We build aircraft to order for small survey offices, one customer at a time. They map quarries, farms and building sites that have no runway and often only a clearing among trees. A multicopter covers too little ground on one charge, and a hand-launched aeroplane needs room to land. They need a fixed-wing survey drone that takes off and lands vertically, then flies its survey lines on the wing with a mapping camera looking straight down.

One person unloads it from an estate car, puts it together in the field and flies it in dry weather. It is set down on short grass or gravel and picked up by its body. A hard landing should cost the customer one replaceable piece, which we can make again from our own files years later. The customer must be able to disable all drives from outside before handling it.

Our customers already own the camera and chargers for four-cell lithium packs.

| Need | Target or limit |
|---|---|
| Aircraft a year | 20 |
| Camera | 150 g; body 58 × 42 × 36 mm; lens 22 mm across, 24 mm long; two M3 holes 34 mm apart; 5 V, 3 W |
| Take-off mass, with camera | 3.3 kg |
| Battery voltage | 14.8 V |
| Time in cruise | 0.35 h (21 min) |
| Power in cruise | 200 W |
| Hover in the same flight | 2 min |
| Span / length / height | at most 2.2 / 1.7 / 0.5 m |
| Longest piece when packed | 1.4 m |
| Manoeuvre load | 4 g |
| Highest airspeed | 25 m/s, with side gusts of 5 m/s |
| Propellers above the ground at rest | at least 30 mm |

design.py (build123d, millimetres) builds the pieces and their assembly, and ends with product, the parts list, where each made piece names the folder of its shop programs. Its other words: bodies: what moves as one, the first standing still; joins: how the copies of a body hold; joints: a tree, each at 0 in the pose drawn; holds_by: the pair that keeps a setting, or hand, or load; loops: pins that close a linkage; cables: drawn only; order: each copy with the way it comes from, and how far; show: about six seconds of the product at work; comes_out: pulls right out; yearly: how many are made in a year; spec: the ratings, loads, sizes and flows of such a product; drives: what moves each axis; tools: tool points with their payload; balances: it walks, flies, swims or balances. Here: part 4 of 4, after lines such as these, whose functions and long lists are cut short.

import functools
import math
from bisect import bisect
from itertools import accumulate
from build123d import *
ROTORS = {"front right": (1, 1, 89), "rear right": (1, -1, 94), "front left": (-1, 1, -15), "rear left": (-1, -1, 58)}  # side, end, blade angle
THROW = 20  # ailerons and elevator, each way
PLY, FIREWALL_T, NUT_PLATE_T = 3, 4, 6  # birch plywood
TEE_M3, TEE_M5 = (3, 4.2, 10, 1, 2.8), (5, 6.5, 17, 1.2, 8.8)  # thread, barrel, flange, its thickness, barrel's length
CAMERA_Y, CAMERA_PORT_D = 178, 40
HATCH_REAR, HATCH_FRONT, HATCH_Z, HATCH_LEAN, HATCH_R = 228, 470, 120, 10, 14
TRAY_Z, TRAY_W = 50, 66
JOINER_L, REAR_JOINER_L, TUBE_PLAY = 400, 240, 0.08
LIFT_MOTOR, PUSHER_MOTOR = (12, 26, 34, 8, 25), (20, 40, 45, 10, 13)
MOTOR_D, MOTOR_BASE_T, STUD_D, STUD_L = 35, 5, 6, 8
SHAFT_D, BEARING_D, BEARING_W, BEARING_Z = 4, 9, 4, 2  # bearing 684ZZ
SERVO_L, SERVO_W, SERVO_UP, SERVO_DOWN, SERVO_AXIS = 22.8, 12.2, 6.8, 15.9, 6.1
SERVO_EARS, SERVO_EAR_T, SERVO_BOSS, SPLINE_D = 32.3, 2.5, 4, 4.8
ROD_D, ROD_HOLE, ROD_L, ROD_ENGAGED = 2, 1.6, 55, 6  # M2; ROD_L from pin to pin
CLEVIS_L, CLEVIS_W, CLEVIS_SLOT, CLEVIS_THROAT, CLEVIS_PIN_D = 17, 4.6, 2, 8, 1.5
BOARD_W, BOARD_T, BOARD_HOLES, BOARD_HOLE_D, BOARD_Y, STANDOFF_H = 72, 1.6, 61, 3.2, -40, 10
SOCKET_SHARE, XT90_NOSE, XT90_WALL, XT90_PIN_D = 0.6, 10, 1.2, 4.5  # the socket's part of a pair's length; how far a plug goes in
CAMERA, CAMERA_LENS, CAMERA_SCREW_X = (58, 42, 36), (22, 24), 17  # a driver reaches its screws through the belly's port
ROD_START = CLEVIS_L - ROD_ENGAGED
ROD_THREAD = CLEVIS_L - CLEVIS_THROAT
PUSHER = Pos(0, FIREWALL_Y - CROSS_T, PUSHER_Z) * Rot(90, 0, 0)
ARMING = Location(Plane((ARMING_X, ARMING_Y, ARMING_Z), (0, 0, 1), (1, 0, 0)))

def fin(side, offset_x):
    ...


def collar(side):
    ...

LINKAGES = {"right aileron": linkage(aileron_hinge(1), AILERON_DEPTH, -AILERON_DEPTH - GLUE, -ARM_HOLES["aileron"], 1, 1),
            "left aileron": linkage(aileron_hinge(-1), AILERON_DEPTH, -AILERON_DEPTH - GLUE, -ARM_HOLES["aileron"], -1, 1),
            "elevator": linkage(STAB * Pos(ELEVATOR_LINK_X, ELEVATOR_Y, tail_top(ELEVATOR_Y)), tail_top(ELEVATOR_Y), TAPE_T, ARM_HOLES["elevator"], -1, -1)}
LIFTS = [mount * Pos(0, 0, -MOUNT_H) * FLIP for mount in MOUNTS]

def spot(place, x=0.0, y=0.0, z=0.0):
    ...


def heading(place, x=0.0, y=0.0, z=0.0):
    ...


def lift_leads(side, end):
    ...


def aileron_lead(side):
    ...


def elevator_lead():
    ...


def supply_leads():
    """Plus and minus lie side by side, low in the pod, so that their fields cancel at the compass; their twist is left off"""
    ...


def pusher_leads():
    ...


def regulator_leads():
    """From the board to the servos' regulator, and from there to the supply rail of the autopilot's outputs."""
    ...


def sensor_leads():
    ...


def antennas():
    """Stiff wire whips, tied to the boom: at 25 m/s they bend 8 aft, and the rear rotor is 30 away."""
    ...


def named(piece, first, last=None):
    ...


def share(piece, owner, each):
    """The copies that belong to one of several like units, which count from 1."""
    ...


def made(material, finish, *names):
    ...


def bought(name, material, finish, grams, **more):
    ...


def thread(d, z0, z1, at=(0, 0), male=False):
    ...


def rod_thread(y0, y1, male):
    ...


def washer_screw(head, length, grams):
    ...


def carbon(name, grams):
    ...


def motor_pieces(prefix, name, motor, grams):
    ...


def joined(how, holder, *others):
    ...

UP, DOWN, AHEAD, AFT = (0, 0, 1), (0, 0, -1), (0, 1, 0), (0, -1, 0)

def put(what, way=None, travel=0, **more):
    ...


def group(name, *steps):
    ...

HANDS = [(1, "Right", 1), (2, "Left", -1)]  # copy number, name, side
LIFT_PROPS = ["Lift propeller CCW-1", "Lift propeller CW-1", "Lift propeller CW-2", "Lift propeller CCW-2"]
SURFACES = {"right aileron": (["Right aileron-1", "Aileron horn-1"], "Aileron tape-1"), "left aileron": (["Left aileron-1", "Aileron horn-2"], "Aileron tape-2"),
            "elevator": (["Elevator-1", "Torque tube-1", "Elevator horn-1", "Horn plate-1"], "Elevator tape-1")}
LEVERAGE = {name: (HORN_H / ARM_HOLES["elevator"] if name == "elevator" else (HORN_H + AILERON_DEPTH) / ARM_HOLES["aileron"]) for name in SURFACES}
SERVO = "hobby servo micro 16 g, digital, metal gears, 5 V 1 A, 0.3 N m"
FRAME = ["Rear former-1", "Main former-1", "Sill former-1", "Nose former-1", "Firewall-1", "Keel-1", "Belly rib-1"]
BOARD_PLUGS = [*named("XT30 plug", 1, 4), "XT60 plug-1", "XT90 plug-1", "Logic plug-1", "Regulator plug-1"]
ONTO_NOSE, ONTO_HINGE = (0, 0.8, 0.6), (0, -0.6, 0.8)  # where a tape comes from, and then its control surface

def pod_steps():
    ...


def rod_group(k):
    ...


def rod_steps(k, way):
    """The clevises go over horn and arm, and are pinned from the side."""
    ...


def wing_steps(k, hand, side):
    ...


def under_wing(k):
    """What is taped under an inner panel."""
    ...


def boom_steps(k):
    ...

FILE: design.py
def tail_steps():
    return [*[group(f"fin {k}", put(f"Fin skin-{2 * k}"), *[put(copy, heading(fin(side, 0), z=1), 15) for copy in (f"Fin core-{k}", f"Fin rod-{k}", f"Fin skin-{2 * k - 1}")])
              for k, _, side in HANDS],
            group("elevator", put("Elevator-1"), put("Torque tube-1", DOWN, 15), put("Elevator tape-1", ONTO_NOSE, 15), put("Elevator horn-1", UP, 20), put("Horn plate-1", DOWN, 15)),
            rod_group(3),
            group("tail", put("Stabilizer-1"), put(["Tail spar-1", "Hinge spar-1"], DOWN, 15), put(["Servo case-3", "Servo arm-3"], UP, 20), put("@elevator", ONTO_HINGE, 30), *rod_steps(3, UP),
                  *[put(f"{hand} tail socket-1", (side, 0, 0), 70) for _, hand, side in HANDS], put([*named("Tail spacer", 1, 8), "Tail plug-1"], UP, 20),
                  put(named("Tail screw", 1, 8), DOWN, 30), put(named("Lock nut", 1, 8), UP, 15), *[put(f"Insert-{16 + k}", (side, 0, 0), 15) for k, _, side in HANDS],
                  *[put(f"@fin {k}", heading(fin(side, 0), y=1), 30) for k, _, side in HANDS], put(named("Tail collar", 1, 2), AHEAD, 20)),
            put("@tail", AFT, 140), *[put(f"Keeper screw-{k}", (side, 0, 0), 20) for k, _, side in HANDS],
            *[put(copy, heading(collar(side), z=way), 25) for k, _, side in HANDS for copy, way in ((f"Collar screw-{k}", -1), (f"Lock nut-{8 + k}", 1))]]


def side_joins(k, hand):
    inner, outer, socket = f"{hand} inner core-1", f"{hand} outer core-1", f"{hand} tail socket-1"
    ribs, splice = share("Wing rib", k, 4), [f"Inner splice rib-{k}", f"Outer splice rib-{k}"]
    return [*joined("glue", f"{hand} pod half-1", *FRAME, "Wing deck-1", "Pitot tube-1", f"Skid plate-{k}"),
            *joined("press", f"Skid plate-{k}", *share("Skid nut", k, 2)),
            *joined("glue", inner, outer, f"Inner skin-{k}", f"Main spar-{k}", f"Rear sleeve-{k}", *ribs),
            *joined("glue", outer, f"Outer skin-{k}", f"Main spar-{k}", f"Rear sleeve-{k}", f"Tip spar-{k}", f"Servo case-{k}", f"Aileron tape-{k}"),
            *joined("glue", f"Main spar-{k}", *ribs), *joined("glue", f"Rear sleeve-{k}", *ribs),
            *[join for holder in (f"Main spar-{k}", f"Tip spar-{k}", outer) for join in joined("glue", holder, *splice)],
            *joined("glue", f"Root plate-{k}", *ribs[:2], *share("Root plug", k, 2), f"Signal plug-{k}"), *joined("glue", f"Boom plate-{k}", *ribs[2:]),
            *joined("glue", f"{hand} aileron-1", f"Aileron horn-{k}", f"Aileron tape-{k}"),
            *joined("glue", f"Motor boom-{k}", f"Tail boom-{k}"), *joined("glue", f"Tail boom-{k}", f"Ballast ring-{k}"), *joined("glue", f"Inner skin-{k}", *under_wing(k)),
            *joined("glue", f"Cover tape-{k}", f"Inner skin-{k}", f"Bay cover-{k}"),
            *joined("glue", f"Saddle-{k}", f"Saddle pin-{k}"), *joined("press", socket, f"Insert-{16 + k}"), *joined("press", f"Boom plate-{k}", *share("Saddle nut", k, 4)),
            *joined("clamp", socket, f"Tail collar-{k}", f"Tail boom-{k}"), *joined("glue", socket, f"Fin rod-{k}", *share("Fin skin", k, 2)),
            *joined("glue", f"Fin core-{k}", f"Fin rod-{k}", *share("Fin skin", k, 2))]


def surface_joints(name):
    link, along = LINKAGES[name], heading(LINKAGES[name]["hinge"], x=1)
    return [{"name": name, "type": "hinge", "on": "airframe", "moves": name, "at": spot(link["hinge"]), "axis": along, "range": [-THROW, THROW], "flexes": SURFACES[name][1]},
            {"name": f"{name} servo", "type": "hinge", "on": "airframe", "moves": f"{name} arm", "at": spot(link["arm"], z=SERVO_UP + SERVO_BOSS / 2), "axis": along},
            {"name": f"{name} rod", "type": "hinge", "on": name, "moves": f"{name} rod", "at": spot(link["rod"]), "axis": along}]


product = {
    "name": "Twin-boom VTOL survey drone",
    "yearly": 20,
    "pieces": {
        # The foam is rigid and closed-celled, 150 kg/m3; a moulded airframe has thicker walls of a lighter bead foam
        **made("foam", "#77787a plastic", "Right pod half", "Left pod half"),  # grey right through: paint would peel
        **made("foam", "#e9e6dc plastic", "Right inner core", "Left inner core", "Right outer core", "Left outer core", "Inner skin", "Outer skin", "Bay cover",
               "Right aileron", "Left aileron", "Stabilizer", "Elevator", "Fin core", "Fin skin"),
        **made("plywood", "plywood", "Rear former", "Main former", "Sill former", "Nose former", "Firewall", "Hatch sill", "Wing deck", "Avionics deck",
               "Autopilot plate", "Battery tray", "Front nut plate", "Rear nut plate", "Wing rib", "Root plate", "Boom plate",
               "Keel", "Belly rib", "Inner splice rib", "Outer splice rib", "Skid plate"),
        **made("ASA", "#b5362a plastic", "Motor mount", "Motor cap"),  # bears a warm motor
        **made("PETG", "#b5362a plastic", "Saddle", "Saddle cap"),
        **made("PETG", "#c9c7c0 plastic", "Boom stay", "Tail collar", "Skids"),
        **made("PA12", "#77787a paint", "Hatch", "Wing fairing"),
        **made("PA12", "#b5362a plastic", "Right tail socket", "Left tail socket"),
        **made("PA12", "#e2dfd6 plastic", "Arming bracket", "Aileron horn", "Elevator horn", "Horn plate"),
        **made("PA12", "#f09a30 plastic", "Beacon case"),
        **made("aluminium 6061-T6", "aluminium", "Cross mount"),
        "Pushrod": {"folder": "pushrod", "material": "stainless steel 304", "finish": "steel",
                    "threads": [rod_thread(ROD_START, ROD_START + ROD_THREAD, True), rod_thread(ROD_L - ROD_START, ROD_L - ROD_START - ROD_THREAD, True)]},
        **made("FR4", "green plastic", "Power board"),
        "Main spar": carbon("tube 14 x 12 x 600", 38), "Rear sleeve": carbon("tube 10 x 8 x 415", 18), "Tip spar": carbon("tube 8 x 6 x 500", 17),
        "Wing joiner": carbon("tube 12 x 10 x 400, ground to slide", 21), "Rear joiner": carbon("tube 8 x 6 x 240, ground to slide", 8), "Tail spar": carbon("tube 6 x 4 x 666", 16),
        "Motor boom": carbon("tube 20 x 18 x 703, drilled by its supplier", 64), "Tail boom": carbon("tube 18 x 17 x 575, ground to slide and drilled", 23),
        "Ballast ring": bought("stainless steel ring 16.9 x 10 x 38, turned by its supplier", "stainless steel 304", "steel", 44),
        "Fin rod": carbon("rod 3 x 230", 2.4), "Hinge spar": carbon("tube 4 x 3 x 666", 5.7), "Torque tube": carbon("tube 4 x 3 x 520, wrapped at 45 degrees", 4.4),
        **motor_pieces("Lift motor", "brushless outrunner motor 2812, 900 KV, 14.8 V 350 W, M6 stud", LIFT_MOTOR, (13, 36, 33)),
        **motor_pieces("Pusher motor", "brushless outrunner motor 2820, 800 KV, 14.8 V 550 W, M6 stud", PUSHER_MOTOR, (16, 62, 54)),
        "Lift propeller CCW": bought("propeller 11 x 4.7, anticlockwise, bore 6", "PA6-GF30", "black plastic", 15),
        "Lift propeller CW": bought("propeller 11 x 4.7, clockwise, bore 6", "PA6-GF30", "black plastic", 15),
        "Pusher propeller": bought("propeller 12 x 6, bore 6", "PA6-GF30", "#b3aa96 plastic", 24),
        "Lift spinner nut": bought("self-locking spinner nut M6 x 25, nylon insert", "aluminium 6061-T6", "black anodised", 6.5, threads=[thread(STUD_D, 0, STUD_L + 2)]),
        "Pusher spinner nut": bought("self-locking spinner nut M6 x 13, nylon insert", "aluminium 6061-T6", "black anodised", 3.4, threads=[thread(STUD_D, 0, STUD_L + 2)]),
        "Propeller washer": {"bought": "ISO7089 M6", "finish": "blackened steel"},
        "Servo case": bought(SERVO, "PA6-GF30", "black plastic", 14.7), "Servo arm": bought(SERVO, "acetal on a brass spline", "white plastic", 1.1),
        "Clevis": bought("nylon clevis M2", "PA6", "white plastic", 0.3, threads=[rod_thread(CLEVIS_L, CLEVIS_THROAT, False)]),
        "Clevis pin": bought("knurled push-in pin 1.5 x 5 for a nylon clevis", "stainless steel 304", "steel", 0.1),
        "Aileron tape": bought("hinge tape 0.05 x 519, two strips, self-adhesive polyester", "PET", "#e9e6dc plastic", 2, flexible=True),
        "Elevator tape": bought("hinge tape 0.05 x 520, two strips, self-adhesive polyester", "PET", "#e9e6dc plastic", 2, flexible=True),
        "Battery": bought("lithium polymer battery pack 4S 14.8 V 8 Ah 30C, with balance lead", "lithium polymer", "#24407a plastic", 790),
        "Battery strap": bought("hook-and-loop strap 16 x 250", "fabric", "black fabric", 3, flexible=True),
        "Root tape": bought("cloth tape 66 x 94, self-adhesive", "PET", "#b5362a plastic", 1.4, flexible=True),
        "Lead tape": bought("cloth tape 62 x 72, self-adhesive", "PET", "#b5362a plastic", 1, flexible=True),
        "Antenna tie": bought("cable tie 3.6 x 140, nylon, 180 N", "pa66", "white plastic", 0.4, flexible=True),
        "Cover tape": bought("hinge tape 18 x 270, self-adhesive polyester", "PET", "#e9e6dc plastic", 1, flexible=True),
        "Tail spacer": bought("aluminium round spacer M3 x 10, plain, outside 6", "aluminium 6061-T6", "aluminium", 0.55),
        "Tail plug": bought("servo connector, 3 pins, locking, socket and plug", "PA6", "black plastic", 1),
        "Main fuse": bought("MIDI fuse 80 A 32 V, slow, sleeved", "copper in PA6", "black plastic", 6),
        "Battery socket": bought("XT90 socket, 90 A", "PA6", "yellow plastic", 7), "Battery plug": bought("XT90 plug, 90 A", "PA6", "yellow plastic", 7),
        "Arming socket": bought("XT90 socket of the arming switch, 90 A", "PA6", "yellow plastic", 7),
        "Arming plug": bought("XT90-S anti-spark loop plug, 90 A", "PA6", "#d6d3ca plastic", 13),
        "XT90 plug": bought("XT90 connector, board socket and plug, 90 A", "PA6", "yellow plastic", 14),
        "Root plug": bought("XT30 connector, socket and plug, 30 A peak", "PA6", "yellow plastic", 2),
        "Phase plug": bought("MR30 connector, 3 pins, socket and plug, 30 A peak", "PA6", "black plastic", 2.5),

        "Signal plug": bought("latching connector, 20 pins at 2 mm, socket and plug, 3 A a pin", "PA6", "white plastic", 2.5),
        "Regulator plug": bought("JST-PH connector, 2 pins, socket and plug", "PA6", "white plastic", 0.3),
        "Service socket": bought("USB-C socket on an extension lead", "PA6", "black plastic", 2),
        "Servo regulator": bought("switching regulator module (BEC), 14.8 V to 5 V 5 A, sleeved", "FR4", "blue plastic", 8),
        "XT30 plug": bought("XT30 connector, board socket and plug, 30 A peak", "PA6", "yellow plastic", 2),
        "XT60 plug": bought("XT60 connector, board socket and plug, 60 A, 180 A peak", "PA6", "yellow plastic", 7),
        "Logic plug": bought("JST-PH connector, 6 pins, socket and plug", "PA6", "white plastic", 0.6),
        "Lift controller": bought("brushless speed controller 40 A, 14.8 V, with current limit, sleeved", "FR4", "black plastic", 22),
        "Pusher controller": bought("brushless speed controller 60 A, 14.8 V, with current limit and heat sink", "FR4", "black anodised", 45),
        "Autopilot": bought("flight controller 5 V 2 W, inertial sensor, barometer, 13 outputs on a supply rail of their own", "FR4", "#303236 plastic", 22),
        "Autopilot pad": bought("double-sided foam tape, 2 thick", "foam", "grey rubber", 0.4),
        "Damper": bought("hollow silicone damping ball 10 x 8, 30 Shore A, for 5 mm holes", "silicone", "blue rubber", 0.4, flexible=True),
        "Satellite receiver": bought("GNSS receiver with compass, 5 V 0.3 W", "ABS", "black plastic", 16),
        "Telemetry radio": bought("telemetry radio 433 MHz, 5 V 0.5 W, wire antenna", "FR4", "#303236 plastic", 10),
        "Radio receiver": bought("radio-control receiver 2.4 GHz, 5 V 0.3 W, wire antenna", "FR4", "black plastic", 4),
        "Airspeed sensor": bought("differential pressure sensor, I2C, 5 V 0.02 W", "FR4", "green plastic", 4),
        "Pitot tube": bought("pitot-static tube 6 x 84", "aluminium 6061-T6", "aluminium", 4),
        "Camera": bought("mapping camera, 5 V 3 W, with lens", "aluminium and glass", "black plastic", 150, threads=[thread(3, 0, 6, (side * CAMERA_SCREW_X, 0)) for side in (1, -1)]),
        "Beacon": bought("locator beacon, self-contained", "ABS", "black plastic", 8),
        "Grommet": bought("rubber grommet for a 10 mm hole, 10 x 7, 1 mm panel", "rubber", "black rubber", 0.65, flexible=True),
        "Magnet": {"bought": "MAGNET 6x3"}, "Insert": {"bought": "INSERT M3x5"}, "Saddle pin": {"bought": "ISO2338 3x10"}, "Lock nut": {"bought": "ISO10511 M3"},
        "Clamp screw": washer_screw("socket cap", 12, 1.2), "Saddle screw": washer_screw("socket cap", 35, 2.5), "Motor screw": washer_screw("button head", 8, 0.8),
        "Firewall screw": {"bought": "ISO4762 M3x10"}, "Collar screw": {"bought": "ISO4762 M3x16"}, "Mount pin": {"bought": "ISO2338 3x6"},
        "Jam nut": {"bought": "ISO4032 M2"}, "Keeper screw": {"bought": "ISO7380 M3x8"}, "Camera screw": {"bought": "ISO7380 M3x8"},
        "Deck screw": {"bought": "ISO7380 M3x6"}, "Tail screw": {"bought": "ISO7380 M3x16"},
        "Wing bolt": bought("nylon socket screw M5 x 40", "PA6", "white plastic", 1.2, threads=[thread(5, 0, -40, male=True)]),
        "Skid screw": bought("nylon socket screw M3 x 12", "PA6", "white plastic", 0.2, threads=[thread(3, 0, -12, male=True)]),
        "Deck nut": bought("tee nut M5 x 10, four prongs, steel", "mild steel", "zinc steel", 3, threads=[thread(5, -TEE_M5[4], TEE_M5[3])]),
        **{name: bought("knurled tee nut M3 for 3 mm plywood", "mild steel", "zinc steel", 0.7, threads=[thread(3, -TEE_M3[4], TEE_M3[3])]) for name in ("Saddle nut", "Firewall nut", "Skid nut")},
        "Standoff": bought("hexagon standoff M3 x 10, female-female, aluminium", "aluminium 6061-T6", "aluminium", 0.5, threads=[thread(3, 0, STANDOFF_H)]),
    },
    "bodies": {
        "airframe": ["Right pod half-1"],
        **{f"{name} rotor": [f"Lift motor bell-{k}", f"Lift motor clip-{k}", LIFT_PROPS[k - 1], f"Propeller washer-{k}", f"Lift spinner nut-{k}"] for k, name in enumerate(ROTORS, 1)},
        "pusher": ["Pusher motor bell-1", "Pusher motor clip-1", "Pusher propeller-1", "Propeller washer-5", "Pusher spinner nut-1"],
        **{name: parts for name, (parts, _) in SURFACES.items()},
        **{f"{name} arm": [f"Servo arm-{k}"] for k, name in enumerate(SURFACES, 1)},
        **{f"{name} rod": [f"Pushrod-{k}", *share("Clevis", k, 2), *share("Clevis pin", k, 2), *share("Jam nut", k, 2)] for k, name in enumerate(SURFACES, 1)},
        "arming plug": ["Arming plug-1"],
    },
    # Steel screws without a lock nut take threadlocker; the nylon wing bolts and skid screws hold by their own friction.
    "joins": [
        *[join for k, hand, _ in HANDS for join in side_joins(k, hand)],
        *joined("glue", "Right pod half-1", "Left pod half-1", "Arming bracket-1"), *joined("glue", "Arming bracket-1", "Arming socket-1", "Rear former-1"),
        *joined("glue", "Keel-1", "Rear former-1", "Belly rib-1", "Main former-1"),
        *joined("glue", "Wing deck-1", "Rear former-1", "Main former-1", "Firewall-1", "Pusher controller-1", "Satellite receiver-1"),
        *joined("glue", "Avionics deck-1", "Rear former-1", "Main former-1", "Servo regulator-1"),
        *[join for damper in named("Damper", 1, 4) for join in joined("snap", damper, "Avionics deck-1", "Autopilot plate-1")],
        *joined("glue", "Battery tray-1", "Main former-1", "Sill former-1", "Nose former-1", "Airspeed sensor-1"),
        *joined("glue", "Hatch sill-1", "Sill former-1", "Battery socket-1", "Service socket-1", "Magnet-1", "Magnet-2"), *joined("glue", "Hatch-1", "Magnet-3", "Magnet-4"),
        *joined("glue", "Sill former-1", "Battery socket-1"), *joined("press", "Battery socket-1", "Battery plug-1"), *joined("glue", "Battery-1", "Main fuse-1"),
        *[[f"Clevis pin-{k}", f"Clevis-{k}", "press"] for k in range(1, 7)], *[[f"Mount pin-{k}", f"Motor mount-{k}", "glue"] for k in range(1, 5)],
        *joined("glue", "Front nut plate-1", "Wing deck-1", "Main former-1"), *joined("glue", "Rear nut plate-1", "Wing deck-1", "Rear former-1"),
        ["Magnet-3", "Magnet-1", "magnet"], ["Magnet-4", "Magnet-2", "magnet"],  # about 14 N, against 5 N of suction and manoeuvre
        # Tee nuts bite by prongs or a knurl, and their screws pull the flanges home
        *joined("press", "Front nut plate-1", *named("Deck nut", 1, 2)), *joined("press", "Rear nut plate-1", *named("Deck nut", 3, 4)),
        *joined("press", "Firewall-1", *named("Firewall nut", 1, 4)),
        *[join for k in range(1, 5) for join in joined("press", f"Motor mount-{k}", *share("Insert", k, 4))],  # knurled, and set with heat
        *joined("glue", "Main spar-1", "Wing joiner-1"), *joined("glue", "Rear sleeve-1", "Rear joiner-1"),
        *joined("glue", "Bay cover-1", "Telemetry radio-1", "Radio receiver-1"), *joined("glue", "Beacon case-1", "Beacon-1", "Left outer core-1"),
        *joined("glue", "Stabilizer-1", "Tail spar-1", "Hinge spar-1", "Servo case-3", "Elevator tape-1"), *joined("glue", "Elevator-1", "Elevator tape-1", "Elevator horn-1", "Horn plate-1"),
        *joined("glue", "Torque tube-1", "Elevator-1", "Horn plate-1"), *joined("glue", "Horn plate-1", "Elevator horn-1"),
        *[join for strap in named("Battery strap", 1, 2) for join in joined("tie", strap, "Battery-1", "Battery tray-1")],
        *joined("tie", "Antenna tie-1", "Motor boom-1"), *joined("glue", "Right tail socket-1", "Tail plug-1"),
        *joined("glue", "Autopilot pad-1", "Autopilot plate-1", "Autopilot-1"),
        *joined("solder", "Power board-1", *BOARD_PLUGS),
    ],
    "joints": [
        *[{"name": f"{name} rotor", "type": "hinge", "on": "airframe", "moves": f"{name} rotor", "at": spot(lift, z=BEARING_Z + BEARING_W), "axis": (0, 0, side * end)}
          for lift, (name, (side, end, _)) in zip(LIFTS, ROTORS.items())],
        {"name": "pusher", "type": "hinge", "on": "airframe", "moves": "pusher", "at": spot(PUSHER, z=BEARING_Z + BEARING_W), "axis": AHEAD},
        *[joint for name in SURFACES for joint in surface_joints(name)],
        {"name": "arming plug", "type": "slide", "on": "airframe", "moves": "arming plug", "at": spot(ARMING, z=-XT90_NOSE / 2), "axis": (1, 0, 0), "range": [0, 2 * XT90_NOSE],
         "comes_out": True, "holds_by": ["Arming plug-1", "Arming socket-1"]},
    ],
    "loops": [{"between": [f"{name} rod", f"{name} arm"], "at": spot(link["rod"], y=ROD_L), "axis": heading(link["hinge"], x=1)} for name, link in LINKAGES.items()],
    # A propeller takes its motor's peak torque at the speed given; the controllers limit the phase current there, to 28 A for lift and 34 A for the pusher.
    "drives": [
        *[{"joint": f"{name} rotor", "by": [f"Lift motor stator-{k}", f"Lift motor bell-{k}"], "rated": 0.2, "peak": 0.3, "speed": 8500 * 6} for k, name in enumerate(ROTORS, 1)],
        {"joint": "pusher", "by": ["Pusher motor stator-1", "Pusher motor bell-1"], "rated": 0.3, "peak": 0.4, "speed": 9000 * 6},
        *[{"joint": name, "by": [f"Servo case-{k}", f"Servo arm-{k}"], "rated": round(0.1 * ratio, 2), "peak": round(0.3 * ratio, 2), "speed": round(500 / ratio)}
          for k, (name, ratio) in enumerate(LEVERAGE.items(), 1)],
    ],
    "tools": [{"on": "Camera-1", "at": (0, CAMERA_Y, TRAY_Z + PLY - CAMERA_LENS[1]), "payload_kg": 0.15}],
    "balances": True,  # it flies, and rests level on its skids
    # Drive rail, 14.8 V: 51 A in hover, 79 A in transition, 124 A for seconds with all five motors at their limits.
    #   Battery > 80 A slow fuse on the pack > XT90 > arming plug in the plus lead > XT90 > power board (10 AWG, all plugs 90 A).
    #   Pulling the arming plug stops every drive; the radio's motor-stop command does so through the autopilot.
    #   A flight pack has no cut-out of its own: the autopilot watches its voltage and current, and lands before it is empty.
    #   Lift motors, 23.5 A each at most: 30 A fuse > XT30 > 16 AWG pair > XT30 at the root > 40 A controller under the wing > MR30 > phase leads in the boom.
    #   Pusher, 30 A at most: 40 A fuse > XT60 > 12 AWG pair > 60 A controller under the wing deck > three phase leads through the vent.
    # Servo rail, 5 V 5 A, 3 A at stall: 2 A fuse on the drive rail > regulator > 22 AWG pair > the autopilot's bank of outputs, whose supply is apart from its own.
    #   The outputs take three-core leads to five controllers and three servos.
    # Logic rail, 5 V, 1.2 A: converter on the power board > two 1 A contacts of a six-core lead, with the current and voltage signals > autopilot.
    #   Its sockets take sheathed leads to satellite receiver, airspeed sensor, camera, both radios and the USB socket in the sill. There are no brakes or encoders.
    "cables": [*supply_leads(), *pusher_leads(), *[cable for side, end, _ in ROTORS.values() for cable in lift_leads(side, end)],
               *aileron_lead(1), *aileron_lead(-1), *elevator_lead(), *regulator_leads(), *sensor_leads(), *antennas()],
    "order": [
        *pod_steps(),
        *[step for hand in HANDS for step in wing_steps(*hand)],
        group("wing", put("@wing 1"), put("@wing 2", (-1, 0, 0), JOINER_L / 2 + 10)),
        put("@wing", UP, 80), put("Wing fairing-1", UP, 60), put(named("Wing bolt", 1, 4), UP, 60),
        *boom_steps(1), *boom_steps(2), put("Antenna tie-1", in_place="tied"), *tail_steps(),
        put("Battery-1", UP, 170), put(named("Battery strap", 1, 2), in_place="threaded"), put(["Main fuse-1", "Battery plug-1"], UP, 130),
        put(LIFT_PROPS, DOWN, 30), put(named("Propeller washer", 1, 4), DOWN, 20), put(named("Lift spinner nut", 1, 4), DOWN, 20),
        put("Pusher propeller-1", AFT, 30), put("Propeller washer-5", AFT, 20), put("Pusher spinner nut-1", AFT, 20),
        group("hatch", put("Hatch-1"), put(named("Magnet", 3, 4), DOWN, 10)),
        put("@hatch", turn={"at": (0, HATCH_FRONT, 154), "axis": (1, 0, 0), "angle": -25}, path=[(0, -6, 2), (0, 0, 120)]),
        put("Arming plug-1", (1, 0, 0), 30),
    ],
    "show": [
        {"move": {"right aileron": THROW, "left aileron": -THROW, "elevator": THROW}, "seconds": 0.6},
        {"move": {"right aileron": -THROW, "left aileron": THROW, "elevator": -THROW}, "seconds": 0.8},
        {"move": {**{name: 0 for name in SURFACES}, **{f"{name} rotor": 1440 for name in ROTORS}}, "seconds": 1.6, "steady": True},
        {"move": {**{f"{name} rotor": 2520 for name in ROTORS}, "pusher": 1080, "elevator": -10}, "seconds": 1.4, "steady": True},
        {"move": {"pusher": 2160, "right aileron": -15, "left aileron": 15, "elevator": -5}, "seconds": 1, "steady": True},
        {"move": {"pusher": 3240, **{name: 0 for name in SURFACES}}, "seconds": 1, "steady": True},
    ],
    # The cables carry no mass here, and add about 270 g to that of the pieces
    "spec": {"grams": 3300,
             "size": [1944, None, 450], "volts": 14.8, "watts": 200, "run_hours": 0.35},  # power and time in cruise
}
